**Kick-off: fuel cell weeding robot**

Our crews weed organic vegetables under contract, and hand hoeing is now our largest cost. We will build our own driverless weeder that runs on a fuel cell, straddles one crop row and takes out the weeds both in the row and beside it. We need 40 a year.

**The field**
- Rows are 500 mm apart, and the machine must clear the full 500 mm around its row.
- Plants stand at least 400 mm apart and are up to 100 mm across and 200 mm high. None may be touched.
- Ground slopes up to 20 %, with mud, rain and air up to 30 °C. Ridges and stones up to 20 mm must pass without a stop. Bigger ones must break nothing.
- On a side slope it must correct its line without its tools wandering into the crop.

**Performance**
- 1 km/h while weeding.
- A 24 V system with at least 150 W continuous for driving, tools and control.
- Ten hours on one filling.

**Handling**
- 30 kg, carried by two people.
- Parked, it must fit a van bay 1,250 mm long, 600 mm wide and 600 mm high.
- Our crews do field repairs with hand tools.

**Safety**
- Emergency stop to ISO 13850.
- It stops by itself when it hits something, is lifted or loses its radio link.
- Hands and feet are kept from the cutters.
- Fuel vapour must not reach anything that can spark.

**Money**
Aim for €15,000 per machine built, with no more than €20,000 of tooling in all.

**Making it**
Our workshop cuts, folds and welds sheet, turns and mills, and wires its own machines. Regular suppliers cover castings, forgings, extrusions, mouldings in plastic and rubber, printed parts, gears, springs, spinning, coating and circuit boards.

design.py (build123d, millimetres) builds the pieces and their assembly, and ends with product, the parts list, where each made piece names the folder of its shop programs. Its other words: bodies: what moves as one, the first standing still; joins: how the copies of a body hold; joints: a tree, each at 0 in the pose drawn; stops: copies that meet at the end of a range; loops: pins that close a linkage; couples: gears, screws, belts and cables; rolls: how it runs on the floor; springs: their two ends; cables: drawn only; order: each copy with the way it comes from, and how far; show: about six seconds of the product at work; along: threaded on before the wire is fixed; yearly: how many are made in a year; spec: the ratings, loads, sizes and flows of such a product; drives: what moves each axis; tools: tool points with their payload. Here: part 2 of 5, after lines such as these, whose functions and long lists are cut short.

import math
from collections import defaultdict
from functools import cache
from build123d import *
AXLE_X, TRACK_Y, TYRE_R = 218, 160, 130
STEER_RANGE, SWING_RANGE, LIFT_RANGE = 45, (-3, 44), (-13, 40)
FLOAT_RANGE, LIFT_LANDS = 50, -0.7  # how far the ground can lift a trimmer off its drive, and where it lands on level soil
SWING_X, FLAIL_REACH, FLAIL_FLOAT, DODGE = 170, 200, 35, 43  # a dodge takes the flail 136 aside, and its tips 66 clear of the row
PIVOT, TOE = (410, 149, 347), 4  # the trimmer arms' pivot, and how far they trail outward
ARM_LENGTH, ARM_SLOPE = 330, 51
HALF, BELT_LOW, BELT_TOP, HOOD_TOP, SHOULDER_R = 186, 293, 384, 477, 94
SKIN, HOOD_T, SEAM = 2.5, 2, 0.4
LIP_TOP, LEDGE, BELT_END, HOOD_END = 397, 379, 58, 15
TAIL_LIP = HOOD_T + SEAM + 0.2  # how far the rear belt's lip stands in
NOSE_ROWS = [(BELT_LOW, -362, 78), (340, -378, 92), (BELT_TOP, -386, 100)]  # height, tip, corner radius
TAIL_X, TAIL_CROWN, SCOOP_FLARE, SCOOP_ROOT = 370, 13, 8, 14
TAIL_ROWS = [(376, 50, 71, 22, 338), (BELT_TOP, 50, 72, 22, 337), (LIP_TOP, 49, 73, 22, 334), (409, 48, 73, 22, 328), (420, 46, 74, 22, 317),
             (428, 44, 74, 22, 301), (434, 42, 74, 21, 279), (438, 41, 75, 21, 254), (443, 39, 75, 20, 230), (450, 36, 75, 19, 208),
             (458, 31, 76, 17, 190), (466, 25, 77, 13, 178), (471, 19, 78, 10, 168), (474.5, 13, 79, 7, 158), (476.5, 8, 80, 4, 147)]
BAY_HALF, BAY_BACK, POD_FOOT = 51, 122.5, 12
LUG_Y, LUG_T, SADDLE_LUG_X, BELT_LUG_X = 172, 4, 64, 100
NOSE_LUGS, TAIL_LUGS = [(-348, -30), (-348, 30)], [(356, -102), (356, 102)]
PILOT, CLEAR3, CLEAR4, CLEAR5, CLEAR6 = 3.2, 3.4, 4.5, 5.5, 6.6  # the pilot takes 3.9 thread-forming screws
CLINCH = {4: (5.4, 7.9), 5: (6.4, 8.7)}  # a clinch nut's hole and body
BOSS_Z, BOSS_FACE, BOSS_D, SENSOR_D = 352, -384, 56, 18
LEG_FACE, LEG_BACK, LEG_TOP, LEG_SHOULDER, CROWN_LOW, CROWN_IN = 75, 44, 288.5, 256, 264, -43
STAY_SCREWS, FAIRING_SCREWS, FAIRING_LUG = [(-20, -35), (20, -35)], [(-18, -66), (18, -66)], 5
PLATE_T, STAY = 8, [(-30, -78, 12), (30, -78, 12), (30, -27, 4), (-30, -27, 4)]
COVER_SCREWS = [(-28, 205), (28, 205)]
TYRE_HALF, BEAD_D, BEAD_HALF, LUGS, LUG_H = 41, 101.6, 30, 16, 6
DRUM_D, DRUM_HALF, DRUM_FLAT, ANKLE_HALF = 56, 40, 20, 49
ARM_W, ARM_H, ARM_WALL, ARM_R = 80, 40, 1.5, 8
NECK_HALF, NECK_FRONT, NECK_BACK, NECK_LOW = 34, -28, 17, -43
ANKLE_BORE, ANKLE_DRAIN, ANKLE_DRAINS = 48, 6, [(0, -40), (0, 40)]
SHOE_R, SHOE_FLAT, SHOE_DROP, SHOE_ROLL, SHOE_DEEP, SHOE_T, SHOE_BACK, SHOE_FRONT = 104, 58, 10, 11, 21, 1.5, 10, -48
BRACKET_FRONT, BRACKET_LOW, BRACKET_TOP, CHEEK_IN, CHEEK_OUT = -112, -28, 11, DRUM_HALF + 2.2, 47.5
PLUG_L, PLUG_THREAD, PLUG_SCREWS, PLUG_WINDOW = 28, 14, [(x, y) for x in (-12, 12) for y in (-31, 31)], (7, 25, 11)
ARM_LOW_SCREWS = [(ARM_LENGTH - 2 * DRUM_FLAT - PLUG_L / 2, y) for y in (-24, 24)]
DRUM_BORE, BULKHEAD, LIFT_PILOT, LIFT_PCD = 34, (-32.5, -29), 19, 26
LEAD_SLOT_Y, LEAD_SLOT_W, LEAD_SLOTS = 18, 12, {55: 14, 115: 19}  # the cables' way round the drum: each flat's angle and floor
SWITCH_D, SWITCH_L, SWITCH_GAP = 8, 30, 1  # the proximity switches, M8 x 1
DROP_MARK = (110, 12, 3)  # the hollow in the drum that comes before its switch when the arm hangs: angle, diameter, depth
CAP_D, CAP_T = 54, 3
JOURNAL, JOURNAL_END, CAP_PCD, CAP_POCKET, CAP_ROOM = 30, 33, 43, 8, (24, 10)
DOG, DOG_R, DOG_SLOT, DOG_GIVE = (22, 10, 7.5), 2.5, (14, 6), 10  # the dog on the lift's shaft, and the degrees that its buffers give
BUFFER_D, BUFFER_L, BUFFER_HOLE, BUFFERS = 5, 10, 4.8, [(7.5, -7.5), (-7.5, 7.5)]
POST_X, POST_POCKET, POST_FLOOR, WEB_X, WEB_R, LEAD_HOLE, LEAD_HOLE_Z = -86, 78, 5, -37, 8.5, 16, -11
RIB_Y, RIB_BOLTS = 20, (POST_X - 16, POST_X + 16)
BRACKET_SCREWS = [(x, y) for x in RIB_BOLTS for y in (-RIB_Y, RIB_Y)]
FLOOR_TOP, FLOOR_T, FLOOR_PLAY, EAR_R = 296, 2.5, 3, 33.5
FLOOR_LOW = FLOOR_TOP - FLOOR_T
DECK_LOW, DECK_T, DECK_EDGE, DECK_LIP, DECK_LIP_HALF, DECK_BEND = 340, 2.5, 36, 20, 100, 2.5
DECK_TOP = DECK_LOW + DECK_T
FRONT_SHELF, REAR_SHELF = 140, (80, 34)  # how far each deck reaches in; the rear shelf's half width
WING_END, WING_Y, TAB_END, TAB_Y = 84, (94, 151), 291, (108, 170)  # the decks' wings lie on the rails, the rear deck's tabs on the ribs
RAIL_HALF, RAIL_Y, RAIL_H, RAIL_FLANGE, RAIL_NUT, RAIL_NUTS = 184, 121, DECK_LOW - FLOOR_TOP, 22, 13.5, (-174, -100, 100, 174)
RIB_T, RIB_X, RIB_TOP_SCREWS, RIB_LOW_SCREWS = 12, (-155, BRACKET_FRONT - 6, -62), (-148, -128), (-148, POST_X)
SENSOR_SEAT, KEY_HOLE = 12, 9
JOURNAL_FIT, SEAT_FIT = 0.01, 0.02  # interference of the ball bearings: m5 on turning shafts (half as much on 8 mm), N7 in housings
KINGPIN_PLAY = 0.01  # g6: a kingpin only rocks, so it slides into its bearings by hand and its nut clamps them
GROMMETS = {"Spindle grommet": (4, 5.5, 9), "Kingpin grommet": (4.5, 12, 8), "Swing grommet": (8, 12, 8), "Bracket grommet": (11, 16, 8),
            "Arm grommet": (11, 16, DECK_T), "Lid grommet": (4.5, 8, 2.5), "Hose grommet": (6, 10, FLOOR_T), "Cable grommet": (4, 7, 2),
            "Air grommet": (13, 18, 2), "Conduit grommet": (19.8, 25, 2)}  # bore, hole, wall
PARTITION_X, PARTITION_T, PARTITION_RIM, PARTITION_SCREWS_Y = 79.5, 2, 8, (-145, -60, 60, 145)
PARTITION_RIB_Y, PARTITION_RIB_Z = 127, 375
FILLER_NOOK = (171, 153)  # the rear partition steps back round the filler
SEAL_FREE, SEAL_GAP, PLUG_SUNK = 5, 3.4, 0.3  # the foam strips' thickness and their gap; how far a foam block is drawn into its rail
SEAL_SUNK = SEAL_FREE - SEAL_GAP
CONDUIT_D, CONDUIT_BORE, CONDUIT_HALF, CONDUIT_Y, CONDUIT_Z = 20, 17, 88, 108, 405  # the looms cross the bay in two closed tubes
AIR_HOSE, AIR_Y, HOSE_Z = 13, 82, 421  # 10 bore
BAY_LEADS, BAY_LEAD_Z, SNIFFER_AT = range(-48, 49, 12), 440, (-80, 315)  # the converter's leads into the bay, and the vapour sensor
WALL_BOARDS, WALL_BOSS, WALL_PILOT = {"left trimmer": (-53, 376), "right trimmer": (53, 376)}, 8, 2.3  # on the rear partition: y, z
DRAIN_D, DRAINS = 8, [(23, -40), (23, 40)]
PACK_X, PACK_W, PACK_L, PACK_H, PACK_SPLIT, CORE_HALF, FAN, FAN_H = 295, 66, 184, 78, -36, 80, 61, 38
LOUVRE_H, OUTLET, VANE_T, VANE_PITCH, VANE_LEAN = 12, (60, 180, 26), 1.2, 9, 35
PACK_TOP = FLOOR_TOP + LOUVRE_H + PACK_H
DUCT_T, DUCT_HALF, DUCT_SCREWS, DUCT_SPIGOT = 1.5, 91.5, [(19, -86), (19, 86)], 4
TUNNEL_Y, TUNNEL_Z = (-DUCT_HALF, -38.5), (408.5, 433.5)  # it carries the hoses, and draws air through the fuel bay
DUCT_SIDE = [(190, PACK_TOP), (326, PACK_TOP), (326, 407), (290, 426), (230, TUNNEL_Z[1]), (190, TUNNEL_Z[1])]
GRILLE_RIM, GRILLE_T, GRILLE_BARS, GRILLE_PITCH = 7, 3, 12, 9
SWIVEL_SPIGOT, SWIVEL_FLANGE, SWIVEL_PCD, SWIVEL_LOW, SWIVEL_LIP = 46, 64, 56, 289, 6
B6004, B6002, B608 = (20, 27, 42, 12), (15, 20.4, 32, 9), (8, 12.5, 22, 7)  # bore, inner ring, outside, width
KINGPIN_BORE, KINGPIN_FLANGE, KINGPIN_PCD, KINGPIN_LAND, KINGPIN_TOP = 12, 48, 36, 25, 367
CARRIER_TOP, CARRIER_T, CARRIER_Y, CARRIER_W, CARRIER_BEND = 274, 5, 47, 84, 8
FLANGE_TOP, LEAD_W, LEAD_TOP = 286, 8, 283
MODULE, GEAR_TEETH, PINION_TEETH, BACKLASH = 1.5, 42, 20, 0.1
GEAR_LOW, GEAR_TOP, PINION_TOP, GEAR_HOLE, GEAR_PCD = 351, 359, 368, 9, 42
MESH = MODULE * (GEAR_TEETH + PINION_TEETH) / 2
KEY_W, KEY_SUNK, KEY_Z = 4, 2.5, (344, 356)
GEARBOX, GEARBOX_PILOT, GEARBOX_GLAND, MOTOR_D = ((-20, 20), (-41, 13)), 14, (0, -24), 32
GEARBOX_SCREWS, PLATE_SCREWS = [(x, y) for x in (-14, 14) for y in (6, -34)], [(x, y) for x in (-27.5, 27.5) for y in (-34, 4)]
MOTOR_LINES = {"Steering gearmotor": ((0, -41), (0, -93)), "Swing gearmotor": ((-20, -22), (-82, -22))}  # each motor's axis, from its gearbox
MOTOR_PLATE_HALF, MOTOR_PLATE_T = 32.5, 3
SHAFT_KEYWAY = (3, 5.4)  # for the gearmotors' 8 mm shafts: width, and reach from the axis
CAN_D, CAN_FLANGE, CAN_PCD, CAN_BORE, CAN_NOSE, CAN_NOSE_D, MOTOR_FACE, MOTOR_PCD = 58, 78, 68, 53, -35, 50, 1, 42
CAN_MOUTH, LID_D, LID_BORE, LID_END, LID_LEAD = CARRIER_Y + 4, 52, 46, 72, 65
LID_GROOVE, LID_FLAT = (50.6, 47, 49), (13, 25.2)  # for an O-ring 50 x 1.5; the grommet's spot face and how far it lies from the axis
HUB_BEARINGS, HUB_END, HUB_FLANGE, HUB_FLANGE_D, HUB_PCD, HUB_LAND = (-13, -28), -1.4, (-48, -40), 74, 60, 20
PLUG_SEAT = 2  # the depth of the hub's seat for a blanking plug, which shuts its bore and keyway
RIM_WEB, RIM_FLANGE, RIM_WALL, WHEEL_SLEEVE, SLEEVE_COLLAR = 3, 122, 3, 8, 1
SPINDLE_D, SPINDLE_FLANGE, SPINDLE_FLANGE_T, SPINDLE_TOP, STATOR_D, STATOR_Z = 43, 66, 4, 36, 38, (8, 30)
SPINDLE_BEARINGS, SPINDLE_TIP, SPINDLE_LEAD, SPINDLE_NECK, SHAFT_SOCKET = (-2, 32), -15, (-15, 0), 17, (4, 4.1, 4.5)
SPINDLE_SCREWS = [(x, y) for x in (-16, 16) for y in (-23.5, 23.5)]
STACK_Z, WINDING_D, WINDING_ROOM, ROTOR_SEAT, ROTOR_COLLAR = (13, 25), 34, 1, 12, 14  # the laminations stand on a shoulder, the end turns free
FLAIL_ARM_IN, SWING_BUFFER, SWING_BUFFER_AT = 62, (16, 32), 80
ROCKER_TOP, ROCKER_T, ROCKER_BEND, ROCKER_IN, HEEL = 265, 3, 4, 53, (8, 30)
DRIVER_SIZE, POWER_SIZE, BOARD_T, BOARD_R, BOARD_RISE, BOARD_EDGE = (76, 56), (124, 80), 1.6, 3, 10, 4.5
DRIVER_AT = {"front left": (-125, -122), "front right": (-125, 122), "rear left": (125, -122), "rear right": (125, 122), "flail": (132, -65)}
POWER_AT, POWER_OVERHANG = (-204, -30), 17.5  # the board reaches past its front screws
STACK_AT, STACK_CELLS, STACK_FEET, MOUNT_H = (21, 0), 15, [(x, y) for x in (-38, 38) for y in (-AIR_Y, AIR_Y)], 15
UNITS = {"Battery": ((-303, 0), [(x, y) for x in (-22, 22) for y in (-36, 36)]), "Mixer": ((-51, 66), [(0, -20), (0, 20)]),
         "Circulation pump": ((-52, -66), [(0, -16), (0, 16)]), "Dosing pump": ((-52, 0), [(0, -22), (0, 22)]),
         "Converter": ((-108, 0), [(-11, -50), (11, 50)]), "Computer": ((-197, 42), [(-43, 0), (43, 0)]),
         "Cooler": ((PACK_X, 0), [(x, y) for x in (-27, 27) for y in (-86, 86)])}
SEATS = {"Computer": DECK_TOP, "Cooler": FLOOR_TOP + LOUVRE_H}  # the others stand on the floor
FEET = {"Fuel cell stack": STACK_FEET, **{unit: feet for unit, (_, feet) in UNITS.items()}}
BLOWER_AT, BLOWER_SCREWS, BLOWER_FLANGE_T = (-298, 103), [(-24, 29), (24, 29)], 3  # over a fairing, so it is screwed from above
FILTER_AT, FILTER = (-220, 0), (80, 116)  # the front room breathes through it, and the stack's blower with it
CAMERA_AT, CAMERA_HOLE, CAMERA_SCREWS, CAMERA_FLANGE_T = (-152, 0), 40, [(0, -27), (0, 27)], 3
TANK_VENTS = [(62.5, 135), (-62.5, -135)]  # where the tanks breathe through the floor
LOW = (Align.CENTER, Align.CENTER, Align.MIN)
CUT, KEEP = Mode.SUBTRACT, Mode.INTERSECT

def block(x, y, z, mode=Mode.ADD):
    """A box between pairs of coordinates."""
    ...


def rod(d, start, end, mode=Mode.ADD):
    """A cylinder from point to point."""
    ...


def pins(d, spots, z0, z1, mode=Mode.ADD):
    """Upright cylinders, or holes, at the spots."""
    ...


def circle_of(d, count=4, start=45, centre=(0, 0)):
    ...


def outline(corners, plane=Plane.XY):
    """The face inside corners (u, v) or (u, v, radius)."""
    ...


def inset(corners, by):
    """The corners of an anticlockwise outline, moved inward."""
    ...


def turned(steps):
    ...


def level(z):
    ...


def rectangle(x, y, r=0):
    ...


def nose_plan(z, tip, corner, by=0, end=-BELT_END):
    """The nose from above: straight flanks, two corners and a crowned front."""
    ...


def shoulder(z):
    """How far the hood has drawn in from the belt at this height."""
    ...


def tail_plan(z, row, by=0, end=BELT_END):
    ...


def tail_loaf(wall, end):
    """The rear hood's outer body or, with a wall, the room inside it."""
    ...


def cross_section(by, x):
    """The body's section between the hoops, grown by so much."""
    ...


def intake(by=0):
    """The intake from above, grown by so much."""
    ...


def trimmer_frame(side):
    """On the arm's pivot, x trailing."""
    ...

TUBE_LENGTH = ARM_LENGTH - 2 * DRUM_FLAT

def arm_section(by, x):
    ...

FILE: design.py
def make_ankle():
    """Drawn on its drum's axis, as it stands at work."""
    slope = math.radians(ARM_SLOPE)
    back = lambda z: (NECK_BACK - z * math.cos(slope)) / math.sin(slope)
    with BuildPart() as room:
        rod(ANKLE_BORE, (0, -ANKLE_HALF + 3, 0), (0, ANKLE_HALF - 3, 0))
        with Locations(Rot(0, ARM_SLOPE, 0)):
            block((-DRUM_D, 4 - DRUM_FLAT), (-ANKLE_HALF, ANKLE_HALF), (-DRUM_D, DRUM_D), CUT)
    with BuildPart() as ankle:
        rod(DRUM_D, (0, -ANKLE_HALF, 0), (0, ANKLE_HALF, 0))
        fillet(ankle.edges().filter_by(GeomType.CIRCLE), 2)
        extrude(outline([(NECK_FRONT + 1, NECK_LOW), (back(NECK_LOW + 3), NECK_LOW), (back(NECK_LOW + 3), NECK_LOW + 3), (back(0), 0),
                         (NECK_FRONT + 1, 0)], Plane.XZ), NECK_HALF, both=True)
        with Locations(Rot(0, ARM_SLOPE, 0)):
            block((-DRUM_D, -DRUM_FLAT), (-ARM_W / 2 - 0.3, ARM_W / 2 + 0.3), (-ARM_H / 2 - 0.3, ARM_H / 2 + 0.3), CUT)
        tongue = Rot(0, ARM_SLOPE, 0) * arm_section(ARM_WALL + 0.25, -DRUM_FLAT)
        extrude(tongue, -PLUG_L)
        with Locations(Rot(0, ARM_SLOPE, 0)):  # the cable's way, and the screws' pilots
            block((-DRUM_FLAT - PLUG_L, 0), (-15, 15), (-15, 14), CUT)
            pins(PILOT, [(x - TUBE_LENGTH - DRUM_FLAT, y) for x, y in ARM_LOW_SCREWS], -ARM_H / 2, ARM_H / 2, CUT)
        add(room.part, mode=CUT)
        pins(SPINDLE_D + 0.5, [(0, 0)], NECK_LOW, -1, CUT)
        pins(ANKLE_DRAIN, ANKLE_DRAINS, -DRUM_D, 0, CUT)  # water that comes down the arm leaves 20 under the spindle's lid
        block((NECK_FRONT, 0), (-2, 2), (NECK_LOW, NECK_LOW + 2), CUT)  # and the spindle's pocket drains here
        pins(PILOT, SPINDLE_SCREWS, NECK_LOW, NECK_LOW + 13, CUT)
    return ankle.part


def shoe_line(by):
    """The shoe's section from its middle to its rim, (radius, z), so far under its top."""
    line = [(-1, 0), (SHOE_FLAT + 2, 0, 20), (SHOE_R, -SHOE_DROP + 2, SHOE_ROLL), (SHOE_R, -SHOE_DEEP - 5)]
    return inset([(-1, -40), (SHOE_R, -40), *line[-2::-1]], by)


def make_shoe():
    """Drawn on its own middle, which lies behind the spindle. Its rim reaches under the line, and stays clear of the soil; its front is open."""
    with BuildSketch(Plane.XZ) as section:
        add(outline(shoe_line(0)))
        add(outline(shoe_line(SHOE_T)), mode=CUT)
        with Locations((5, -SHOE_DEEP)):
            Rectangle(SHOE_R, SHOE_DEEP + 1, align=Align.MIN, mode=KEEP)
    with BuildPart() as shoe:
        revolve(section.sketch, Axis.Z)
        split(bisect_by=Plane.YZ.offset(SHOE_FRONT))
        pins(SPINDLE_D + 0.3, [(-SHOE_BACK, 0)], -SHOE_T, 0, CUT)
        pins(CLEAR4, [(x - SHOE_BACK, y) for x, y in SPINDLE_SCREWS], -SHOE_T, 0, CUT)
    return shoe.part


def drum_way(angle):
    """The plane at a floor of the drum's cable slot."""
    out = Vector(math.cos(math.radians(angle)), math.sin(math.radians(angle)))
    return Plane(out * LEAD_SLOTS[angle] + (0, 0, LEAD_SLOT_Y), (0, 0, 1), out)


def drop_mark(deep):
    """A point on the axis of the drum's hollow."""
    return (*circle_of(DRUM_D - 2 * deep, 1, DROP_MARK[0])[0], 0)


LIFT_SCREWS, DRUM_THREAD = circle_of(LIFT_PCD, start=0), 12
DRUM = [(DRUM_BORE, -DRUM_HALF, 0.5), (DRUM_D, -DRUM_HALF, 0.5), (DRUM_D, DRUM_HALF, 0.5), (DRUM_BORE, DRUM_HALF, 0.5), (DRUM_BORE, BULKHEAD[1]),
        (LIFT_PILOT, BULKHEAD[1], 0.3), (LIFT_PILOT, BULKHEAD[0]), (DRUM_BORE, BULKHEAD[0])]


def make_drum():
    """Drawn on z, with the arm toward x. The lift gearmotor lies inside it."""
    with BuildPart() as drum:
        revolve(turned(DRUM), Axis.Z)
        split(bisect_by=Plane.YZ.offset(DRUM_FLAT), keep=Keep.BOTTOM)
        with Locations(*map(drum_way, LEAD_SLOTS)):
            Box(LEAD_SLOT_W, DRUM_D, DRUM_D, align=LOW, mode=CUT)
        rod(DROP_MARK[1], drop_mark(0), drop_mark(DROP_MARK[2]), CUT)
        for y, z in PLUG_SCREWS:
            rod(4, (DRUM_FLAT, y, z), (DRUM_FLAT - DRUM_THREAD, y, z), CUT)
        with Locations(*[Pos(x, y, BULKHEAD[0]) * Rot(180, 0, 0) for x, y in LIFT_SCREWS]):
            CounterSinkHole(CLEAR3 / 2, CAP_SINK / 2, BULKHEAD[1] - BULKHEAD[0], 90)
    return drum.part


CAP_TOP, CAP_SINK = CHEEK_OUT + CAP_T, 6.72
CAP_SCREWS, CHEEK_SCREWS = (circle_of(CAP_PCD, 2, turn) for turn in (0, -ARM_SLOPE))  # two flush screws
PIVOT_CAP = [(0, JOURNAL_END), (JOURNAL - 0.05, JOURNAL_END, 0.8), (JOURNAL - 0.05, CHEEK_OUT), (CAP_D, CHEEK_OUT), (CAP_D, CAP_TOP, -1.5),
             (0, CAP_TOP)]


DOG_TURNS = range(-DOG_GIVE, FLOAT_RANGE + 1, DOG_GIVE)


def dog_outline(turn=0, longer=0):
    with BuildSketch(level(JOURNAL_END)) as bar:
        RectangleRounded(DOG[0] + longer, DOG[1], DOG_R, rotation=turn)
    return bar.sketch.face()


def dog_slot():
    with BuildSketch(level(JOURNAL_END)) as slot:
        SlotOverall(*DOG_SLOT)
    return slot.sketch.face()


def make_lift_dog():
    """It sits on the flats of the lift gearmotor's shaft."""
    with BuildPart() as dog:
        extrude(dog_outline(), DOG[2])
        extrude(dog_slot(), DOG[2], mode=CUT)
    return dog.part


def make_pivot_cap():
    """A stub axle, screwed to the bracket's cheek. In its pocket the dog bears on two buffers, and turns away from them when the arm floats."""
    with BuildPart() as cap:
        revolve(turned(PIVOT_CAP), Axis.Z)
        for turn in DOG_TURNS:
            extrude(dog_outline(turn, 1), CAP_POCKET, mode=CUT)
        pins(BUFFER_HOLE, BUFFERS, JOURNAL_END, JOURNAL_END + BUFFER_L, CUT)
        with Locations(*[(x, y, CAP_TOP) for x, y in CAP_SCREWS]):
            CounterSinkHole(CLEAR3 / 2, CAP_SINK / 2, CAP_T, 90)
    return cap.part


def make_motor_cap():
    """The other stub axle: hollow, for the lift's motor."""
    with BuildPart() as cap:
        revolve(turned(PIVOT_CAP), Axis.Z)
        pins(CAP_ROOM[0], [(0, 0)], JOURNAL_END, JOURNAL_END + CAP_ROOM[1], CUT)
        with Locations(*[(x, y, CAP_TOP) for x, y in CAP_SCREWS]):
            CounterSinkHole(CLEAR3 / 2, CAP_SINK / 2, CAP_T, 90)
    return cap.part


def bracket_side():
    with BuildSketch() as side:
        Circle(DRUM_D / 2)
        with Locations((BRACKET_FRONT, BRACKET_LOW)):
            Rectangle(-BRACKET_FRONT, BRACKET_TOP - BRACKET_LOW, align=Align.MIN)
        fillet(side.vertices().group_by(Axis.Y)[-1].sort_by(Axis.X)[-1], WEB_R)  # the cutter's radius
    return side.sketch.face()


def bracket_gap():
    return outline([(WEB_X, -CHEEK_IN, WEB_R), (DRUM_D, -CHEEK_IN), (DRUM_D, CHEEK_IN), (WEB_X, CHEEK_IN, WEB_R)])


def make_bracket():
    """Drawn on the arm's pivot."""
    with BuildPart() as bracket:
        extrude(Plane.XZ * bracket_side(), CHEEK_OUT, both=True)
        extrude(bracket_gap(), DRUM_D, both=True, mode=CUT)
        rod(JOURNAL, (0, -CHEEK_OUT, 0), (0, CHEEK_OUT, 0), CUT)
        for x, z in CHEEK_SCREWS:
            rod(3, (x, -CHEEK_OUT, z), (x, CHEEK_OUT, z), CUT)
        pins(POST_POCKET, [(POST_X, 0)], BRACKET_LOW + POST_FLOOR, BRACKET_TOP, CUT)
        pins(CLEAR6, BRACKET_SCREWS, BRACKET_LOW, BRACKET_TOP, CUT)
        rod(LEAD_HOLE, (WEB_X, LEAD_SLOT_Y, LEAD_HOLE_Z), (POST_X, LEAD_SLOT_Y, LEAD_HOLE_Z), CUT)
        rod(SWITCH_D, (WEB_X, 0, 0), (POST_X, 0, 0), CUT)
    return bracket.part


def plug_outline():
    x, y, r = ARM_H / 2 - ARM_WALL - 0.15, ARM_W / 2 - ARM_WALL - 0.15, ARM_R - ARM_WALL
    near, far, deep = PLUG_WINDOW
    notch = lambda a, b: [(x, a), (-deep, a, 5.5), (-deep, b, 5.5), (x, b)]
    return outline([(-x, -y, r), (x, -y, r), *notch(-far, -near), *notch(near, far), (x, y, r), (-x, y, r)])


def make_arm_plug():
    """Screwed to the drum's flat."""
    face = ARM_H / 2 - ARM_WALL
    with BuildPart() as plug:
        extrude(plug_outline(), PLUG_L, dir=(0, 0, 1))
        pins(CLEAR4, PLUG_SCREWS, 0, PLUG_L, CUT)
        rod(5, (face, 0, PLUG_L / 2), (face - PLUG_THREAD, 0, PLUG_L / 2), CUT)
        rod(4.2, (face, 0, PLUG_L / 2), (-face, 0, PLUG_L / 2), CUT)
    return plug.part


NOSE_BOSS = [(SENSOR_D + 0.2, 0), (BOSS_D, 0), (BOSS_D, 9, -7), (26, 14), (22.5, 14), (22.5, 11), (SENSOR_D + 0.2, 11)]


def make_nose_boss():
    with BuildPart() as boss:
        revolve(turned(NOSE_BOSS), Axis.Z)
    return boss.part


# ======== Frame
CORNERS = {"front left": (-1, -1), "front right": (-1, 1), "rear left": (1, -1), "rear right": (1, 1)}
SWING_FRAME = Pos(SWING_X, 0, 0) * Rot(0, 0, 90)


def leg_frame(corner):
    """On the steering axis, y outward."""
    way, side = CORNERS[corner]
    return Pos(way * AXLE_X, side * TRACK_Y, 0) * Rot(0, 0, 90 - 90 * side)


def spots_in(frame, spots):
    return [tuple((frame * Pos(*s)).position)[:2] for s in spots]


def board_holes(size):
    x, y = size[0] / 2 - BOARD_EDGE, size[1] / 2 - BOARD_EDGE
    return [(a, b) for a in (POWER_OVERHANG * (size == POWER_SIZE) - x, x) for b in (-y, y)]


def unit_screws(unit):
    return spots_in(Pos(*UNITS[unit][0]), UNITS[unit][1])


SWIVELS = {**{corner: leg_frame(corner) for corner in CORNERS}, "flail": SWING_FRAME}
MOTORS = {name: "Swing gearmotor" if name == "flail" else "Steering gearmotor" for name in SWIVELS}
GEARBOXES = {**{corner: leg_frame(corner) * Pos(0, -MESH, 0) for corner in CORNERS}, "flail": Pos(SWING_X - MESH, 0, 0) * Rot(0, 0, -90)}
DECKS = {-1: ["front left", "front right"], 1: ["rear left", "rear right", "flail"]}
SHELL_SCREWS = [(way * x, side * LUG_Y) for x in (SADDLE_LUG_X, BELT_LUG_X) for way in (-1, 1) for side in (-1, 1)]
FLOOR_SCREWS = [s for unit in UNITS if unit not in SEATS for s in unit_screws(unit)] + spots_in(Pos(*STACK_AT), STACK_FEET)
PARTITION_SCREWS = {way: [(way * (PARTITION_X - PARTITION_RIM / 2), y) for y in PARTITION_SCREWS_Y] for way in (-1, 1)}
FLOOR_NUTS = spots_in(Pos(*CAMERA_AT), CAMERA_SCREWS), spots_in(Pos(*BLOWER_AT), BLOWER_SCREWS)
POWER_POSTS = spots_in(Pos(*POWER_AT), board_holes(POWER_SIZE))
RAIL_SCREWS = [(x, side * (RAIL_Y - RAIL_NUT)) for x in RAIL_NUTS for side in (-1, 1)]
RIBS = [Pos(0, 0, -PIVOT[2]) * trimmer_frame(side) * Pos(0, y, 0) for side in (-1, 1) for y in (-RIB_Y, RIB_Y)]
FLOOR_BOLTS = [s for rib in RIBS for s in spots_in(rib, [(x, 0) for x in RIB_LOW_SCREWS])]
TAB_BOLTS = [s for rib in RIBS for s in spots_in(rib, [(x, 0) for x in RIB_TOP_SCREWS])]
KEY_WAY = unit_screws("Computer")[1]  # a key reaches this screw through the floor, and the other through the filter's opening
SWING_BUFFERS = [spots_in(SWING_FRAME * Rot(0, 0, end), [(side * (FLAIL_ARM_IN / 2 + DECK_T + SWING_BUFFER[0] / 2), SWING_BUFFER_AT)])[0]
                 for end, side in zip(SWING_RANGE, (1, -1))]
ON_FLOOR = [name for name in DRIVER_AT if name not in CORNERS]  # the corners' boards stand on the decks' wings


def driver_posts(names):
    return [s for name in names for s in spots_in(Pos(*DRIVER_AT[name]), board_holes(DRIVER_SIZE))]


def plate_screws(name):
    """The swing motor lies where its plate's first screw would be."""
    return spots_in(GEARBOXES[name], PLATE_SCREWS[name == "flail":])


def gearmotor_way(name):
    """The opening in a deck through which a gearmotor lifts out."""
    x, y = (sorted(pair) for pair in zip(*MOTOR_LINES[MOTORS[name]]))
    grown = lambda pair: (pair[0] - 0.5, pair[1] + 0.5) if pair[0] < pair[1] else (pair[0] - MOTOR_D / 2 - 0.5, pair[0] + MOTOR_D / 2 + 0.5)
    return [GEARBOXES[name] * rectangle(grown(x), grown(y), r) for x, y, r in ((*GEARBOX, 2), (x, y, 0))]


def holes(d, spots):
    with Locations(*spots):
        Circle(d / 2, mode=CUT)


def floor_flat():
    with BuildSketch() as flat:
        add(nose_plan(0, *NOSE_ROWS[0][1:], FLOOR_PLAY, 0))
        add(tail_plan(0, TAIL_ROWS[1], FLOOR_PLAY, 0))
        with Locations(*(leg_frame(corner) for corner in CORNERS)):
            Circle(EAR_R)
        with Locations((0, BAY_BACK + 40), (0, -BAY_BACK - 40)):
            RectangleRounded(2 * BAY_HALF, 80, 3, mode=CUT)
        holes(SWIVEL_SPIGOT + 0.3, spots_in(Pos(), [f.position for f in SWIVELS.values()]))
        holes(CLEAR4, [s for f in SWIVELS.values() for s in spots_in(f, circle_of(SWIVEL_PCD))] + SHELL_SCREWS + NOSE_LUGS + TAIL_LUGS + FLOOR_SCREWS)
        holes(CLEAR4, PARTITION_SCREWS[-1] + PARTITION_SCREWS[1] + unit_screws("Cooler"))
        holes(4.2, driver_posts(ON_FLOOR))
        holes(CLEAR5, RAIL_SCREWS + FLOOR_BOLTS)
        holes(CLEAR6, SWING_BUFFERS)
        holes(GROMMETS["Hose grommet"][1], TANK_VENTS)
        holes(DRAIN_D, DRAINS)
        holes(KEY_HOLE, [KEY_WAY])
        holes(CAMERA_HOLE, [CAMERA_AT])
        holes(CLINCH[4][0], FLOOR_NUTS[0] + FLOOR_NUTS[1])
        with Locations(FILTER_AT):
            RectangleRounded(*FILTER, 6, mode=CUT)
        with Locations((PACK_X, 0)):
            RectangleRounded(*OUTLET, mode=CUT)
    return flat.sketch.face()


def make_floor():
    with BuildPart() as floor:
        extrude(Pos(0, 0, FLOOR_LOW) * floor_flat(), FLOOR_T, dir=(0, 0, 1))
    return floor.part


def deck_flat(way, lip=0):
    """A deck from above, as far as its bend and so much beyond."""
    inner, outer, end, edge = AXLE_X - EAR_R, AXLE_X + EAR_R, TRACK_Y + EAR_R, AXLE_X + DECK_EDGE
    shelf = [(FRONT_SHELF, WING_Y[0], 8)] if way < 0 else [(*REAR_SHELF, 4), (inner, REAR_SHELF[1], 8), (inner, WING_Y[0], 8)]
    half = [*shelf, *((WING_END, y, 4) for y in WING_Y), (inner, WING_Y[1], 4), (inner, end, EAR_R), (outer, end, EAR_R), (outer, TRACK_Y - EAR_R),
            (edge - 1, TRACK_Y - EAR_R),
            (edge - 1, DECK_LIP_HALF), (edge + lip, DECK_LIP_HALF)]
    with BuildSketch() as flat:
        add(outline([(way * c[0], -c[1], *c[2:]) for c in half] + [(way * c[0], *c[1:]) for c in half[::-1]]))
        if way > 0:
            add([rectangle((AXLE_X, TAB_END), sorted(side * y for y in TAB_Y), 4) for side in (-1, 1)])
        for name in DECKS[way]:
            add(gearmotor_way(name), mode=CUT)
            holes(B6004[2] - 5, spots_in(SWIVELS[name], [(0, 0)]))
            holes(CLEAR4, spots_in(SWIVELS[name], circle_of(SWIVEL_PCD)))
            holes(CLINCH[4][0], plate_screws(name))
        if way < 0:
            holes(CLEAR4, unit_screws("Computer"))
        holes(CLEAR5, [s for s in RAIL_SCREWS + TAB_BOLTS if way * s[0] > 0])
        holes(4.2, driver_posts(DECKS[way][:2]) + (POWER_POSTS if way < 0 else []))
    return flat.sketch.face()


def deck(way):
    """Ties the swivels' tops to each other and to the rails, and carries gearmotors and boards."""
    start, out = AXLE_X + DECK_EDGE, AXLE_X + DECK_EDGE + DECK_BEND + DECK_T
    lip = [(start, DECK_TOP), (out, DECK_TOP, DECK_BEND + DECK_T), (out, DECK_TOP - DECK_LIP), (out - DECK_T, DECK_TOP - DECK_LIP),
           (out - DECK_T, DECK_LOW, DECK_BEND), (start, DECK_LOW)]
    with BuildPart() as part:
        extrude(Pos(0, 0, DECK_LOW) * deck_flat(way), DECK_T, dir=(0, 0, 1))
        extrude(outline([(way * c[0], *c[1:]) for c in lip], Plane.XZ), DECK_LIP_HALF, both=True)
    return part.part


def make_front_deck():
    return deck(-1)


def make_rear_deck():
    return deck(1)


def make_rail():
    """A channel that joins floor and decks into one box, drawn lying on its web."""
    half = RAIL_H / 2
    channel = lambda by, top: outline([(by - half, by, DECK_BEND + DECK_T - by), (half - by, by, DECK_BEND + DECK_T - by), (half - by, top),
                                       (by - half, top)], Plane.YZ)
    with BuildPart() as rail:
        extrude(channel(0, RAIL_FLANGE), RAIL_HALF, both=True)
        extrude(channel(DECK_T, RAIL_FLANGE + 1), RAIL_HALF, both=True, mode=CUT)
        for x in RAIL_NUTS:
            rod(CLINCH[5][0], (x, -half, RAIL_NUT), (x, half, RAIL_NUT), CUT)
    return rail.part


RIB_SEAT = PIVOT[2] + BRACKET_LOW
RIB_TAPS = [*((x, 5, DECK_LOW, -1) for x in RIB_TOP_SCREWS), *((x, 5, FLOOR_TOP, 1) for x in RIB_LOW_SCREWS),
            *((x, 6, RIB_SEAT, -1) for x in RIB_BOLTS)]  # x, thread, face, way
RIB_THREAD = 14


def rib_side():
    front, step, back = RIB_X
    return outline([(front, FLOOR_TOP, 1), (back, FLOOR_TOP, 1), (back, RIB_SEAT, 1), (step, RIB_SEAT, 5.5), (step, DECK_LOW, 1),
                    (front, DECK_LOW, 1)], Plane.XZ)


def make_rib():
    """It carries a trimmer's bracket, and hands its moment on to floor and deck."""
    with BuildPart() as rib:
        extrude(rib_side(), RIB_T / 2, both=True)
        for x, d, face, way in RIB_TAPS:
            pins({5: 4.2, 6: 5}[d], [(x, 0)], FLOOR_TOP, DECK_LOW, CUT)
            pins(d, [(x, 0)], face, face + way * RIB_THREAD, CUT)
    return rib.part

def motor_plate_flat():
    with BuildSketch() as flat:
        add(rectangle((-MOTOR_PLATE_HALF, MOTOR_PLATE_HALF), GEARBOX[1], 4))
        with Locations((0, GEARBOX[1][0])):  # open, for the motor's lead
            SlotCenterToCenter(2 * (GEARBOX_GLAND[1] - GEARBOX[1][0]), 9, rotation=90, mode=CUT)
        holes(GEARBOX_PILOT + 0.3, [(0, 0)])
        holes(CLEAR4, GEARBOX_SCREWS + PLATE_SCREWS)
    return flat.sketch.face()


def make_motor_plate():
    """A gearmotor hangs under it and lifts out with it. The play of its screws sets the gears' backlash."""
    with BuildPart() as plate:
        extrude(motor_plate_flat(), MOTOR_PLATE_T, dir=(0, 0, 1))
    return plate.part


def board(size):
    with BuildPart() as part:
        with BuildSketch():
            RectangleRounded(*size, BOARD_R)
            holes(3.2, board_holes(size))
        extrude(amount=BOARD_T)
    return part.part


def make_driver_board():
    return board(DRIVER_SIZE)


def make_power_board():
    return board(POWER_SIZE)


# ======== Fuel bay and cooling
def hull(by, lip_top=LIP_TOP):
    """A long prism of the room inside belts and hoods, less so much."""
    wall, lip, ledge = HALF - SKIN - by, HALF - SKIN - TAIL_LIP - by, LEDGE - max(by, 0)
    belt_and_lip = [(HALF + 1, 0), (wall, 0), (wall, ledge), (lip, ledge), (lip - shoulder(LIP_TOP), lip_top), (HALF + 1, lip_top)]
    with BuildPart() as room:
        extrude(cross_section(-HOOD_T - by, 0), HALF, both=True)
        for side in (-1, 1):
            extrude(outline([(side * y, z) for y, z in belt_and_lip], Plane.YZ), HALF, both=True, mode=CUT)
    return room.part


def partition_plan(way, t):
    """A partition from above, so thick toward the bay."""
    x, (back, y) = PARTITION_X, FILLER_NOOK
    right = [(x, y), (back, y), (back, HALF), (back - t, HALF), (back - t, y + t), (x - t, y + t)] if way > 0 else [(x, HALF), (x - t, HALF)]
    return outline([(way * u, v) for u, v in [(x - t, -HALF), (x, -HALF), *right]], level(FLOOR_TOP))


def wall_frame(way, y, z):
    """On a partition's dry face, looking out of it."""
    return Plane((way * PARTITION_X, y, z), (0, way, 0), (way, 0, 0)).location


WALL_GROMMETS = {way: {"Conduit grommet": [(side * CONDUIT_Y, CONDUIT_Z) for side in (-1, 1)]} for way in (-1, 1)}
WALL_GROMMETS[-1] |= {"Cable grommet": [(y, BAY_LEAD_Z) for y in BAY_LEADS], "Air grommet": [(AIR_Y, HOSE_Z)]}


def partition(way):
    """A wall with a rim for its seals. Its foot, and its notches for the rails, are bedded in sealant"""
    high, rim, t = HOOD_TOP - FLOOR_TOP, (way * (PARTITION_X - PARTITION_RIM), way * PARTITION_X), PARTITION_T
    with BuildPart() as wall:
        extrude(partition_plan(way, PARTITION_RIM), high, dir=(0, 0, 1))
        add(hull(SEAL_GAP + t, LIP_TOP + t), mode=CUT)
        extrude(partition_plan(way, PARTITION_RIM), t, dir=(0, 0, 1))
        extrude(partition_plan(way, t), high, dir=(0, 0, 1))
        block(rim, (-PARTITION_RIB_Y, PARTITION_RIB_Y), (PARTITION_RIB_Z, PARTITION_RIB_Z + t))
        for side in (-1, 1):
            block(rim, (side * PARTITION_RIB_Y, side * (PARTITION_RIB_Y + t)), (FLOOR_TOP, HOOD_TOP))
            for by, mode in ((t, Mode.ADD), (0.3, CUT)):
                block(rim, (side * (RAIL_Y - RAIL_FLANGE - by), side * (RAIL_Y + by)), (FLOOR_TOP, DECK_LOW + by), mode)
        add(hull(SEAL_GAP), mode=KEEP)
        for x, y in PARTITION_SCREWS[way]:
            block(rim, (y - 4, y + 4), (FLOOR_TOP, FLOOR_TOP + 14))
        pins(PILOT, PARTITION_SCREWS[way], FLOOR_TOP, FLOOR_TOP + 12, CUT)
        for piece, spots in WALL_GROMMETS[way].items():
            for y, z in spots:
                rod(GROMMETS[piece][1], (rim[0], y, z), (rim[1], y, z), CUT)
    return wall.part


def make_front_partition():
    with BuildPart() as wall:
        add(partition(-1))
        with Locations(wall_frame(-1, *SNIFFER_AT)):
            pins(SENSOR_D + 0.4, [(0, 0)], -PARTITION_T, 0, CUT)
    return wall.part


def make_rear_partition():
    """The duct's tunnel plugs into it, and the trimmers' boards hang on its dry side."""
    (y0, y1), (z0, z1) = TUNNEL_Y, TUNNEL_Z
    with BuildPart() as wall:
        add(partition(1))
        block((PARTITION_X - PARTITION_T, PARTITION_X), (y0 - 0.3, y1 + 0.3), (z0 - 0.3, z1 + 0.3), CUT)
        with Locations(*(wall_frame(1, *middle) for middle in WALL_BOARDS.values())):
            pins(7, board_holes(DRIVER_SIZE), 0, WALL_BOSS)
            pins(WALL_PILOT, board_holes(DRIVER_SIZE), -0.8, WALL_BOSS, CUT)
    return wall.part


def hood_seal(way):
    """It lies on a partition's rim, and is drawn as thick as it is before the hood squeezes it."""
    with BuildPart() as seal:
        extrude(partition_plan(way, PARTITION_RIM), HOOD_TOP - FLOOR_TOP, dir=(0, 0, 1))
        add(hull(-SEAL_SUNK), mode=KEEP)
        add(hull(SEAL_GAP), mode=CUT)
        split(bisect_by=level(LIP_TOP))
        if way > 0:
            split(bisect_by=level(TAIL_ROWS[-1][0] - HOOD_T + SEAL_SUNK), keep=Keep.BOTTOM)
    return seal.part


def make_flank_seal():
    """The same strip, against a belt and under its lip."""
    with BuildPart() as seal:
        block((-PARTITION_RIM / 2, PARTITION_RIM / 2), (0, HALF), (FLOOR_TOP, LIP_TOP))
        add(hull(-SEAL_SUNK), mode=KEEP)
        add(hull(SEAL_GAP), mode=CUT)
    return seal.part


def make_rail_plug():
    """It stops a rail's channel where this passes a partition."""
    half, back = RAIL_H / 2 - DECK_T + PLUG_SUNK, DECK_T - PLUG_SUNK
    with BuildPart() as plug:
        extrude(outline([(-half, back, DECK_BEND), (half, back, DECK_BEND), (half, RAIL_FLANGE + 0.5), (-half, RAIL_FLANGE + 0.5)], Plane.YZ),
                PARTITION_RIM / 2, both=True)
    return plug.part


def under_scoop(by, deep):
    """The intake's prism, grown by so much, up to that far under the hood."""
    with BuildPart() as prism:
        extrude(intake(by), HOOD_TOP - LIP_TOP, dir=(0, 0, 1))
        add(Pos(0, 0, -deep) * tail_loaf(HOOD_T, 0), mode=KEEP)
    return prism.part


def make_air_duct():
    """It stands on the cooling pack, under the hood's intake. Rain that comes in runs down through the pack; the tunnel's sill lies higher."""
    screw_spots, (y0, y1), (z0, z1), t = spots_in(Pos(PACK_X, 0), DUCT_SCREWS), TUNNEL_Y, TUNNEL_Z, DUCT_T
    tunnel = (PARTITION_X - DUCT_SPIGOT, DUCT_SIDE[0][0] + t)
    with BuildPart() as grille:
        add(under_scoop(GRILLE_RIM, SEAL_GAP))
        add(under_scoop(GRILLE_RIM + 1, SEAL_GAP + GRILLE_T), mode=CUT)
        with BuildSketch(level(LIP_TOP)) as gaps:
            add(Pos(0, 0, -LIP_TOP) * intake())
            with GridLocations(1, GRILLE_PITCH, 1, GRILLE_BARS):
                Rectangle(2 * TAIL_X, t, mode=CUT)
        extrude(gaps.sketch, HOOD_TOP - LIP_TOP, mode=CUT)
    with BuildPart() as room:
        extrude(outline(inset(DUCT_SIDE, t), Plane.XZ), DUCT_HALF - t, both=True)
        block(tunnel, (y0 + t, y1 - t), (z0 + t, z1 - t))
        extrude(intake(), HOOD_TOP - LIP_TOP, dir=(0, 0, 1))
        block((PACK_X + 5 - PACK_W / 2, PACK_X + PACK_W / 2 - 5), (-CORE_HALF, CORE_HALF), (PACK_TOP, PACK_TOP + t))
        pins(10 + 2 * t, screw_spots, PACK_TOP, HOOD_TOP, CUT)
    with BuildPart() as duct:
        extrude(outline(DUCT_SIDE, Plane.XZ), DUCT_HALF, both=True)
        block(tunnel, TUNNEL_Y, TUNNEL_Z)
        add(under_scoop(t, SEAL_GAP + 1))
        add(room.part, mode=CUT)
        add(grille.part)
        for x, y in screw_spots:  # a flute down to each screw
            pins(10, [(x, y)], PACK_TOP + 3, HOOD_TOP, CUT)
            block((x - 5, x + 5), (y, 2 * y), (PACK_TOP + 3, HOOD_TOP), CUT)
        pins(CLEAR4, screw_spots, PACK_TOP, HOOD_TOP, CUT)
    return duct.part


def make_intake_seal():
    """The same strip, between duct and hood."""
    with BuildPart() as seal:
        add(under_scoop(GRILLE_RIM - 0.5, -SEAL_SUNK))
        add(under_scoop(GRILLE_RIM, SEAL_GAP), mode=CUT)
        extrude(intake(0.5), HOOD_TOP - LIP_TOP, dir=(0, 0, 1), mode=CUT)
    return seal.part


def make_louvre():
    """It lies between floor and fans, keeps fingers out and turns the air to the rear, away from flail and camera."""
    run, t = LOUVRE_H / 2 * math.tan(math.radians(VANE_LEAN)), VANE_T / 2 / math.cos(math.radians(VANE_LEAN))
    with BuildPart() as ways:
        with BuildSketch():
            RectangleRounded(*OUTLET)
        extrude(amount=LOUVRE_H)
        for k in range(-2, 3):
            x = k * VANE_PITCH
            extrude(outline([(x + run - t, 0), (x + run + t, 0), (x - run + t, LOUVRE_H), (x - run - t, LOUVRE_H)], Plane.XZ), PACK_L, both=True, mode=CUT)
        for y in (-FAN / 2, FAN / 2):
            block((-PACK_W, PACK_W), (y - 1, y + 1), (0, LOUVRE_H), CUT)
    with BuildPart() as louvre:
        casing(PACK_W, PACK_L, LOUVRE_H)
        add(ways.part, mode=CUT)
        pins(CLEAR4, FEET["Cooler"], 0, LOUVRE_H, CUT)
    return louvre.part


# ======== Swivel
SWIVEL_BEARINGS = (FLOOR_TOP, DECK_LOW - B6004[3])
SWIVEL_SEAT, KINGPIN_D = B6004[2] - SEAT_FIT, B6004[0] - KINGPIN_PLAY
SWIVEL_HOUSING = [(SWIVEL_SEAT, SWIVEL_LOW, 0.8), (SWIVEL_SPIGOT, SWIVEL_LOW, 0.5), (SWIVEL_SPIGOT, FLOOR_TOP), (SWIVEL_FLANGE, FLOOR_TOP, 0.5),
                  (SWIVEL_FLANGE, FLOOR_TOP + SWIVEL_LIP),
                  (SWIVEL_SPIGOT, FLOOR_TOP + SWIVEL_LIP), (SWIVEL_SPIGOT, DECK_LOW - SWIVEL_LIP), (SWIVEL_FLANGE, DECK_LOW - SWIVEL_LIP),
                  (SWIVEL_FLANGE, DECK_LOW, 0.5),
                  (SWIVEL_SEAT, DECK_LOW, 0.5), (SWIVEL_SEAT, SWIVEL_BEARINGS[1]), (37, SWIVEL_BEARINGS[1]), (37, FLOOR_TOP + B6004[3]),
                  (SWIVEL_SEAT, FLOOR_TOP + B6004[3])]
KINGPIN_RELIEF = (18.4, KEY_Z[1] + 0.5, GEAR_TOP - 0.5)  # under the M20 x 1 thread
KINGPIN = [(KINGPIN_BORE, CARRIER_TOP - 4, 0.5), (20, CARRIER_TOP - 4, 0.5), (20, CARRIER_TOP), (KINGPIN_FLANGE, CARRIER_TOP, 0.5),
           (KINGPIN_FLANGE, FLANGE_TOP, 0.5),
           (KINGPIN_LAND, FLANGE_TOP), (KINGPIN_LAND, FLOOR_TOP, 0.8), (KINGPIN_D, FLOOR_TOP), (KINGPIN_D, KINGPIN_RELIEF[1]), KINGPIN_RELIEF[:2],
           KINGPIN_RELIEF[::2],
           (KINGPIN_D, KINGPIN_RELIEF[2]), (KINGPIN_D, KINGPIN_TOP, 0.7), (KINGPIN_BORE, KINGPIN_TOP, 0.5)]
SPACER_H = SWIVEL_BEARINGS[1] - SWIVEL_BEARINGS[0] - B6004[3]  # as long as the housing between its shoulders
KINGPIN_SPACER = [(20.2, 0, 0.8), (26, 0, 0.3), (26, 8), (36.4, 8, 0.3), (36.4, 11, 0.3), (26, 11), (26, SPACER_H, 0.3), (20.2, SPACER_H, 0.8)]
GEAR = [(B6004[0] + 0.02, DECK_LOW, 0.5), (26.5, DECK_LOW, 0.3), (26.5, GEAR_LOW), (MODULE * (GEAR_TEETH + 2), GEAR_LOW),
        (MODULE * (GEAR_TEETH + 2), GEAR_TOP), (B6004[0] + 0.02, GEAR_TOP, 0.5)]
PINION = [(8, GEAR_LOW - 0.5), (MODULE * (PINION_TEETH + 2), GEAR_LOW - 0.5), (MODULE * (PINION_TEETH + 2), GEAR_TOP + 0.5), (20, GEAR_TOP + 0.5),
          (20, PINION_TOP, 0.5), (8, PINION_TOP)]
GEAR_KEYWAY, GEAR_HOLES, SET_SCREW_Z = 11.8, circle_of(GEAR_PCD, 6, 30), PINION_TOP - 4


def make_swivel_housing():
    with BuildPart() as housing:
        revolve(turned(SWIVEL_HOUSING), Axis.Z)
        pins(4, circle_of(SWIVEL_PCD), FLOOR_TOP, DECK_LOW, CUT)
    return housing.part


def make_kingpin_spacer():
    """It takes the nut's force from inner ring to inner ring. Its collar keeps it in line until the kingpin comes."""
    with BuildPart() as spacer:
        revolve(turned(KINGPIN_SPACER), Axis.Z)
    return spacer.part


def key_slot():
    with BuildSketch(Plane.YZ.offset(B6004[0] / 2 - KEY_SUNK)) as slot:
        with Locations((0, sum(KEY_Z) / 2)):
            SlotOverall(KEY_Z[1] - KEY_Z[0], KEY_W, rotation=90)
    return slot.sketch


def make_kingpin():
    """Hollow: the cable comes down it and leaves by the slot in its flange."""
    with BuildPart() as kingpin:
        revolve(turned(KINGPIN), Axis.Z)
        extrude(key_slot(), KEY_W, mode=CUT)
        block((-LEAD_W / 2, LEAD_W / 2), (0, KINGPIN_FLANGE), (CARRIER_TOP - 5, LEAD_TOP), CUT)
        pins(5, circle_of(KINGPIN_PCD), CARRIER_TOP, FLANGE_TOP, CUT)
    return kingpin.part


def teeth(count, z):
    """An involute wheel of 20 degrees with a tooth on x."""
    pitch, involute = MODULE * count / 2, lambda a: math.tan(a) - a
    base, root, tip = pitch * math.cos(math.radians(20)), pitch - 1.25 * MODULE, pitch + MODULE
    half = lambda r: (math.pi * MODULE / 2 - BACKLASH) / (2 * pitch) + involute(math.radians(20)) - involute(math.acos(min(1, base / r)))
    foot = max(base, root + 0.35 * MODULE)
    flank = [(root, half(foot) + 0.3 * MODULE / root), *((r, half(r)) for r in (foot, (foot + tip) / 2, tip))]
    edges = []
    for k in range(count):
        at = lambda r, a, k=k: (r * math.cos(a + 2 * math.pi * k / count), r * math.sin(a + 2 * math.pi * k / count), z)
        up, down = [at(r, -a) for r, a in flank], [at(r, a) for r, a in flank[::-1]]
        edges += [Edge.make_line(*up[:2]), Edge.make_three_point_arc(*up[1:]), Edge.make_line(up[-1], down[0]), Edge.make_three_point_arc(*down[:3]),
                  Edge.make_line(*down[2:]), Edge.make_line(down[-1], at(root, 2 * math.pi / count - flank[0][1]))]
    return Face(Wire(edges))


def keyway(size, z0, z1, mode=Mode.ADD):
    """A keyway, or a key, toward x."""
    block((0, size[1]), (-size[0] / 2, size[0] / 2), (z0, z1), mode)


def make_gear():
    with BuildPart() as gear:
        extrude(teeth(GEAR_TEETH, GEAR_LOW), GEAR_TOP - GEAR_LOW, dir=(0, 0, 1))
        pins(30, [(0, 0)], GEAR_LOW, GEAR_TOP, CUT)
        revolve(turned([(min(s[0], 30), *s[1:]) for s in GEAR]), Axis.Z)
        keyway((KEY_W, GEAR_KEYWAY), DECK_LOW, GEAR_TOP, CUT)
        pins(GEAR_HOLE, GEAR_HOLES, GEAR_LOW, GEAR_TOP, CUT)
    return gear.part


def make_pinion():
    with BuildPart() as pinion:
        extrude(teeth(PINION_TEETH, PINION[0][1]), PINION[2][1] - PINION[0][1], dir=(0, 0, 1))
        pins(22, [(0, 0)], GEAR_LOW - 1, PINION_TOP, CUT)
        revolve(turned([(min(s[0], 22), *s[1:]) for s in PINION]), Axis.Z)
        keyway(SHAFT_KEYWAY, GEAR_LOW - 1, PINION_TOP, CUT)
        rod(4, (0, 0, SET_SCREW_Z), (-11, 0, SET_SCREW_Z), CUT)
    return pinion.part


# ======== Leg and wheel
CARRIER_LOW = CARRIER_TOP - CARRIER_T


def make_carrier():
    """One bent plate from the kingpin, over the tyre and down to the axle."""
    out, half = CARRIER_Y + CARRIER_T, CARRIER_W / 2
    side = [(CROWN_IN + 1, CARRIER_TOP), (out, CARRIER_TOP, CARRIER_BEND + CARRIER_T), (out, TYRE_R), (CARRIER_Y, TYRE_R),
            (CARRIER_Y, CARRIER_LOW, CARRIER_BEND), (CROWN_IN + 1, CARRIER_LOW)]
    with BuildPart() as carrier:
        extrude(outline(side, Plane.YZ), half, both=True)
        rod(CARRIER_W, (0, CARRIER_Y, TYRE_R), (0, out, TYRE_R))
        for d, spots in CROWN_HOLES:
            pins(d, spots, CARRIER_LOW, CARRIER_TOP, CUT)
        for d, spots in SHANK_HOLES:
            for x, z in spots:
                rod(d, (x, CARRIER_Y, z), (x, out, z), CUT)
    return carrier.part


def make_fairing_stay():
    """A tongue on a front carrier, over which the fairing slides."""
    with BuildPart() as stay:
        extrude(outline(STAY, level(CARRIER_TOP)), PLATE_T, dir=(0, 0, 1))
        pins(5, STAY_SCREWS + FAIRING_SCREWS, CARRIER_TOP, CARRIER_TOP + PLATE_T, CUT)
    return stay.part


KINGPIN_HOLES = [(20.3, [(0, 0)]), (CLEAR5, circle_of(KINGPIN_PCD))]
CROWN_HOLES = KINGPIN_HOLES + [(CLEAR5, STAY_SCREWS)]
SHANK_HOLES = [(CAN_D + 0.3, [(0, TYRE_R)]), (CLEAR4, circle_of(CAN_PCD, centre=(0, TYRE_R)) + COVER_SCREWS)]
CAN_SEAT = (CARRIER_Y - 7, CARRIER_Y)
HUB_SEAT, HUB_D = B6002[2] - SEAT_FIT, B6002[0] + JOURNAL_FIT
MOTOR_CAN = [(CAN_BORE, CAN_MOUTH, 0.5), (CAN_D, CAN_MOUTH, 0.5), (CAN_D, CAN_SEAT[1]), (CAN_FLANGE, CAN_SEAT[1], 0.5),
             (CAN_FLANGE, CAN_SEAT[0], 0.5), (CAN_D, CAN_SEAT[0]),
             (CAN_D, -2), (CAN_NOSE_D, -6), (CAN_NOSE_D, CAN_NOSE, 0.5), (HUB_SEAT, CAN_NOSE, 0.8), (HUB_SEAT, HUB_BEARINGS[1] + B6002[3]),
             (28, HUB_BEARINGS[1] + B6002[3]),
             (28, HUB_BEARINGS[0]), (HUB_SEAT, HUB_BEARINGS[0]), (HUB_SEAT, MOTOR_FACE, 0.5), (CAN_BORE, MOTOR_FACE)]
LID_FIT, LID_FOOT = CAN_BORE + 0.08, CAN_MOUTH - 6.5
MOTOR_LID = [(LID_BORE, LID_FOOT, 0.5), (LID_FIT, LID_FOOT, 0.6), (LID_FIT, LID_GROOVE[1]), LID_GROOVE[:2], LID_GROOVE[::2], (LID_FIT, LID_GROOVE[2]),
             (LID_FIT, CAN_MOUTH), (CAN_D - 1, CAN_MOUTH), (CAN_D - 1, CAN_MOUTH + 2, 0.5), (LID_D, CAN_MOUTH + 2), (LID_D, LID_END, 0.5), (0, LID_END),
             (0, LID_END - 2), (LID_BORE, LID_END - 2)]
CLIP_GROOVE = (14.3, HUB_BEARINGS[0] + B6002[3], HUB_BEARINGS[0] + B6002[3] + 1.1)  # for a DIN 471 ring on 15
HUB_LOW = HUB_FLANGE[0] - RIM_WEB
HUB = [(8, HUB_END), (HUB_D, HUB_END, 0.5), (HUB_D, CLIP_GROOVE[2]), CLIP_GROOVE[::2], CLIP_GROOVE[:2], (HUB_D, CLIP_GROOVE[1]),
       (HUB_D, HUB_BEARINGS[1]),
       (HUB_LAND, HUB_BEARINGS[1], 0.6), (HUB_LAND, HUB_FLANGE[1]), (HUB_FLANGE_D, HUB_FLANGE[1], 0.5), (HUB_FLANGE_D, HUB_FLANGE[0], 0.5),
       (HUB_LAND, HUB_FLANGE[0]),
       (HUB_LAND, HUB_LOW, 0.5), (SPINDLE_NECK, HUB_LOW, 0.3), (SPINDLE_NECK, HUB_LOW + PLUG_SEAT), (8, HUB_LOW + PLUG_SEAT)]
HUB_ACCESS, WHEEL_SCREWS, CAP_SEAT_Z = 8, circle_of(HUB_PCD, start=0), HUB_FLANGE[0] - RIM_WEB - SKIN


def make_motor_can():
    with BuildPart() as can:
        revolve(turned(MOTOR_CAN), Axis.Z)
        pins(4, circle_of(CAN_PCD), *CAN_SEAT, CUT)
        pins(CLEAR4, circle_of(MOTOR_PCD), CAN_NOSE, MOTOR_FACE, CUT)
    return can.part


def make_motor_lid():
    """It shuts motor and brake into the can, on an O-ring; the leg's cover stands close behind it."""
    with BuildPart() as lid:
        revolve(turned(MOTOR_LID), Axis.Z)
        rod(GROMMETS["Lid grommet"][1], (0, 0, LID_LEAD), (0, -LID_D, LID_LEAD), CUT)
        rod(LID_FLAT[0], (0, -LID_FLAT[1], LID_LEAD), (0, -LID_D, LID_LEAD), CUT)
    return lid.part


def make_hub():
    with BuildPart() as hub:
        revolve(turned(HUB), Axis.Z)
        keyway(SHAFT_KEYWAY, HUB[-1][1], HUB_END, CUT)
        pins(6, WHEEL_SCREWS, *HUB_FLANGE, CUT)  # the wheel flange: 4 x M6 on 60
        pins(HUB_ACCESS, circle_of(MOTOR_PCD), *HUB_FLANGE, CUT)  # the gearmotor's screws go in through these
    return hub.part


RIM_BORE, RIM_Z = BEAD_D - 2 * RIM_WALL, (HUB_FLANGE[0] - RIM_WEB, HUB_FLANGE[0], BEAD_HALF, BEAD_HALF + 4)
RIM = [(HUB_LAND + 0.2, RIM_Z[1], 0.5), (RIM_BORE, RIM_Z[1], -4), (RIM_BORE, RIM_Z[3], 0.5), (RIM_FLANGE, RIM_Z[3], -1.5),
       (RIM_FLANGE, RIM_Z[2], -1.5), (BEAD_D, RIM_Z[2]),
       (BEAD_D, RIM_Z[0], 1), (HUB_LAND + 0.2, RIM_Z[0])]


def make_rim():
    """The 4 inch rim with its outer flange. The bead seat is knurled, so that a wet tyre doesn't slip."""
    with BuildPart() as rim:
        revolve(turned(RIM), Axis.Z)
        pins(WHEEL_SLEEVE + 0.2, WHEEL_SCREWS, *RIM_Z[:2], CUT)
    return rim.part


def make_hub_cap():
    """The rim's inner flange and the dome that covers the hub."""
    web, sleeve = HUB_FLANGE[0] - RIM_WEB, BEAD_D + 0.6
    with BuildPart() as cap:
        revolve(turned([(0, web), (sleeve, web), (sleeve, -BEAD_HALF, 0.8), (RIM_FLANGE, -BEAD_HALF, -1.5), (RIM_FLANGE, -BEAD_HALF - 4, -1.5),
                        (sleeve + 2 * SKIN, -BEAD_HALF - 4),
                        (sleeve + 2 * SKIN, web - 3.5, -4), (40, web - 8, -100), (0, web - 8)]), Axis.Z)
        pins(WHEEL_SLEEVE + 0.3, WHEEL_SCREWS, CAP_SEAT_Z, web, CUT)
        pins(11.5, WHEEL_SCREWS, web - 10, CAP_SEAT_Z, CUT)
        pins(44, [(0, 0)], web - 5.5, web, CUT)  # hollow between the screws
        pins(24, circle_of(72), web - 3, web, CUT)
    return cap.part


# ======== Spindle
BOND = 0.03  # room for retaining compound
SPINDLE_SEAT, SHAFT_D = B608[2] + BOND, B608[0] + JOURNAL_FIT / 2
WINDING_FLOOR, ROTOR_Z = STATOR_Z[0] - WINDING_ROOM, (STACK_Z[0] - 1, STACK_Z[1] + 1)
SPINDLE_HOUSING = [(SPINDLE_NECK, -SPINDLE_FLANGE_T, 0.3), (SPINDLE_FLANGE, -SPINDLE_FLANGE_T, 0.5), (SPINDLE_FLANGE, 0, 0.5), (SPINDLE_D, 0),
                   (SPINDLE_D, SPINDLE_TOP, 0.5),
                   (STATOR_D, SPINDLE_TOP, 0.5), (STATOR_D, STACK_Z[0]), (WINDING_D + 2 * WINDING_ROOM, STACK_Z[0]),
                   (WINDING_D + 2 * WINDING_ROOM, WINDING_FLOOR), (SPINDLE_SEAT, WINDING_FLOOR, 0.5), (SPINDLE_SEAT, SPINDLE_BEARINGS[0]),
                   (SPINDLE_NECK, SPINDLE_BEARINGS[0])]
LID_TOP = SPINDLE_BEARINGS[1] + B608[3] + 2
SPINDLE_LID = [(SPINDLE_SEAT, SPINDLE_BEARINGS[1], 0.5), (STATOR_D - BOND, SPINDLE_BEARINGS[1], 0.5), (STATOR_D - BOND, SPINDLE_TOP),
               (SPINDLE_D, SPINDLE_TOP), (SPINDLE_D, LID_TOP, 0.5),
               (SPINDLE_NECK, LID_TOP, 0.3), (SPINDLE_NECK, LID_TOP - 2), (SPINDLE_SEAT, LID_TOP - 2)]
SHAFT_RELIEF = (6.2, -6, -3.5)  # over the M8 thread that takes the string head or the flail hub
SPINDLE_SHAFT = [(0, SPINDLE_TIP), (8, SPINDLE_TIP, 0.9), (8, SHAFT_RELIEF[1]), SHAFT_RELIEF[:2], SHAFT_RELIEF[::2], (SHAFT_D, SHAFT_RELIEF[2]),
                 (SHAFT_D, SPINDLE_BEARINGS[0] + B608[3]),
                 (ROTOR_SEAT, SPINDLE_BEARINGS[0] + B608[3], 0.3), (ROTOR_SEAT, STATOR_Z[0]), (ROTOR_COLLAR, STATOR_Z[0], 0.3),
                 (ROTOR_COLLAR, ROTOR_Z[0], 0.2), (ROTOR_SEAT, ROTOR_Z[0]), (ROTOR_SEAT, SPINDLE_BEARINGS[1], 0.3), (SHAFT_D, SPINDLE_BEARINGS[1]),
                 (SHAFT_D, LID_TOP - 2, 0.4), (0, LID_TOP - 2)]


def make_spindle_housing():
    with BuildPart() as housing:
        revolve(turned(SPINDLE_HOUSING), Axis.Z)
        pins(CLEAR4, SPINDLE_SCREWS, -SPINDLE_FLANGE_T, 0, CUT)
    return housing.part


def make_spindle_lid():
    with BuildPart() as lid:
        revolve(turned(SPINDLE_LID), Axis.Z)
        pins(GROMMETS["Spindle grommet"][1], [SPINDLE_LEAD], SPINDLE_BEARINGS[1], LID_TOP, CUT)
    return lid.part


def make_spindle_shaft():
    """With the glide cup off, a 4 mm hex key goes up through the tool and holds it while the tool is changed."""
    flats, drill, deep = SHAFT_SOCKET
    with BuildPart() as shaft:
        revolve(turned(SPINDLE_SHAFT), Axis.Z)
        pins(drill, [(0, 0)], SPINDLE_TIP, SPINDLE_TIP + deep + 1, CUT)
        hexagon(flats, SPINDLE_TIP, SPINDLE_TIP + deep, CUT)
    return shaft.part


# ======== Flail
# The post hangs on a ball spline, so that the whole head rises over a stone or a ridge. What is too high for that folds it back against two springs.
ARM_LOW, GUIDE_TOP = CARRIER_TOP - DECK_T, ROCKER_TOP - ROCKER_T
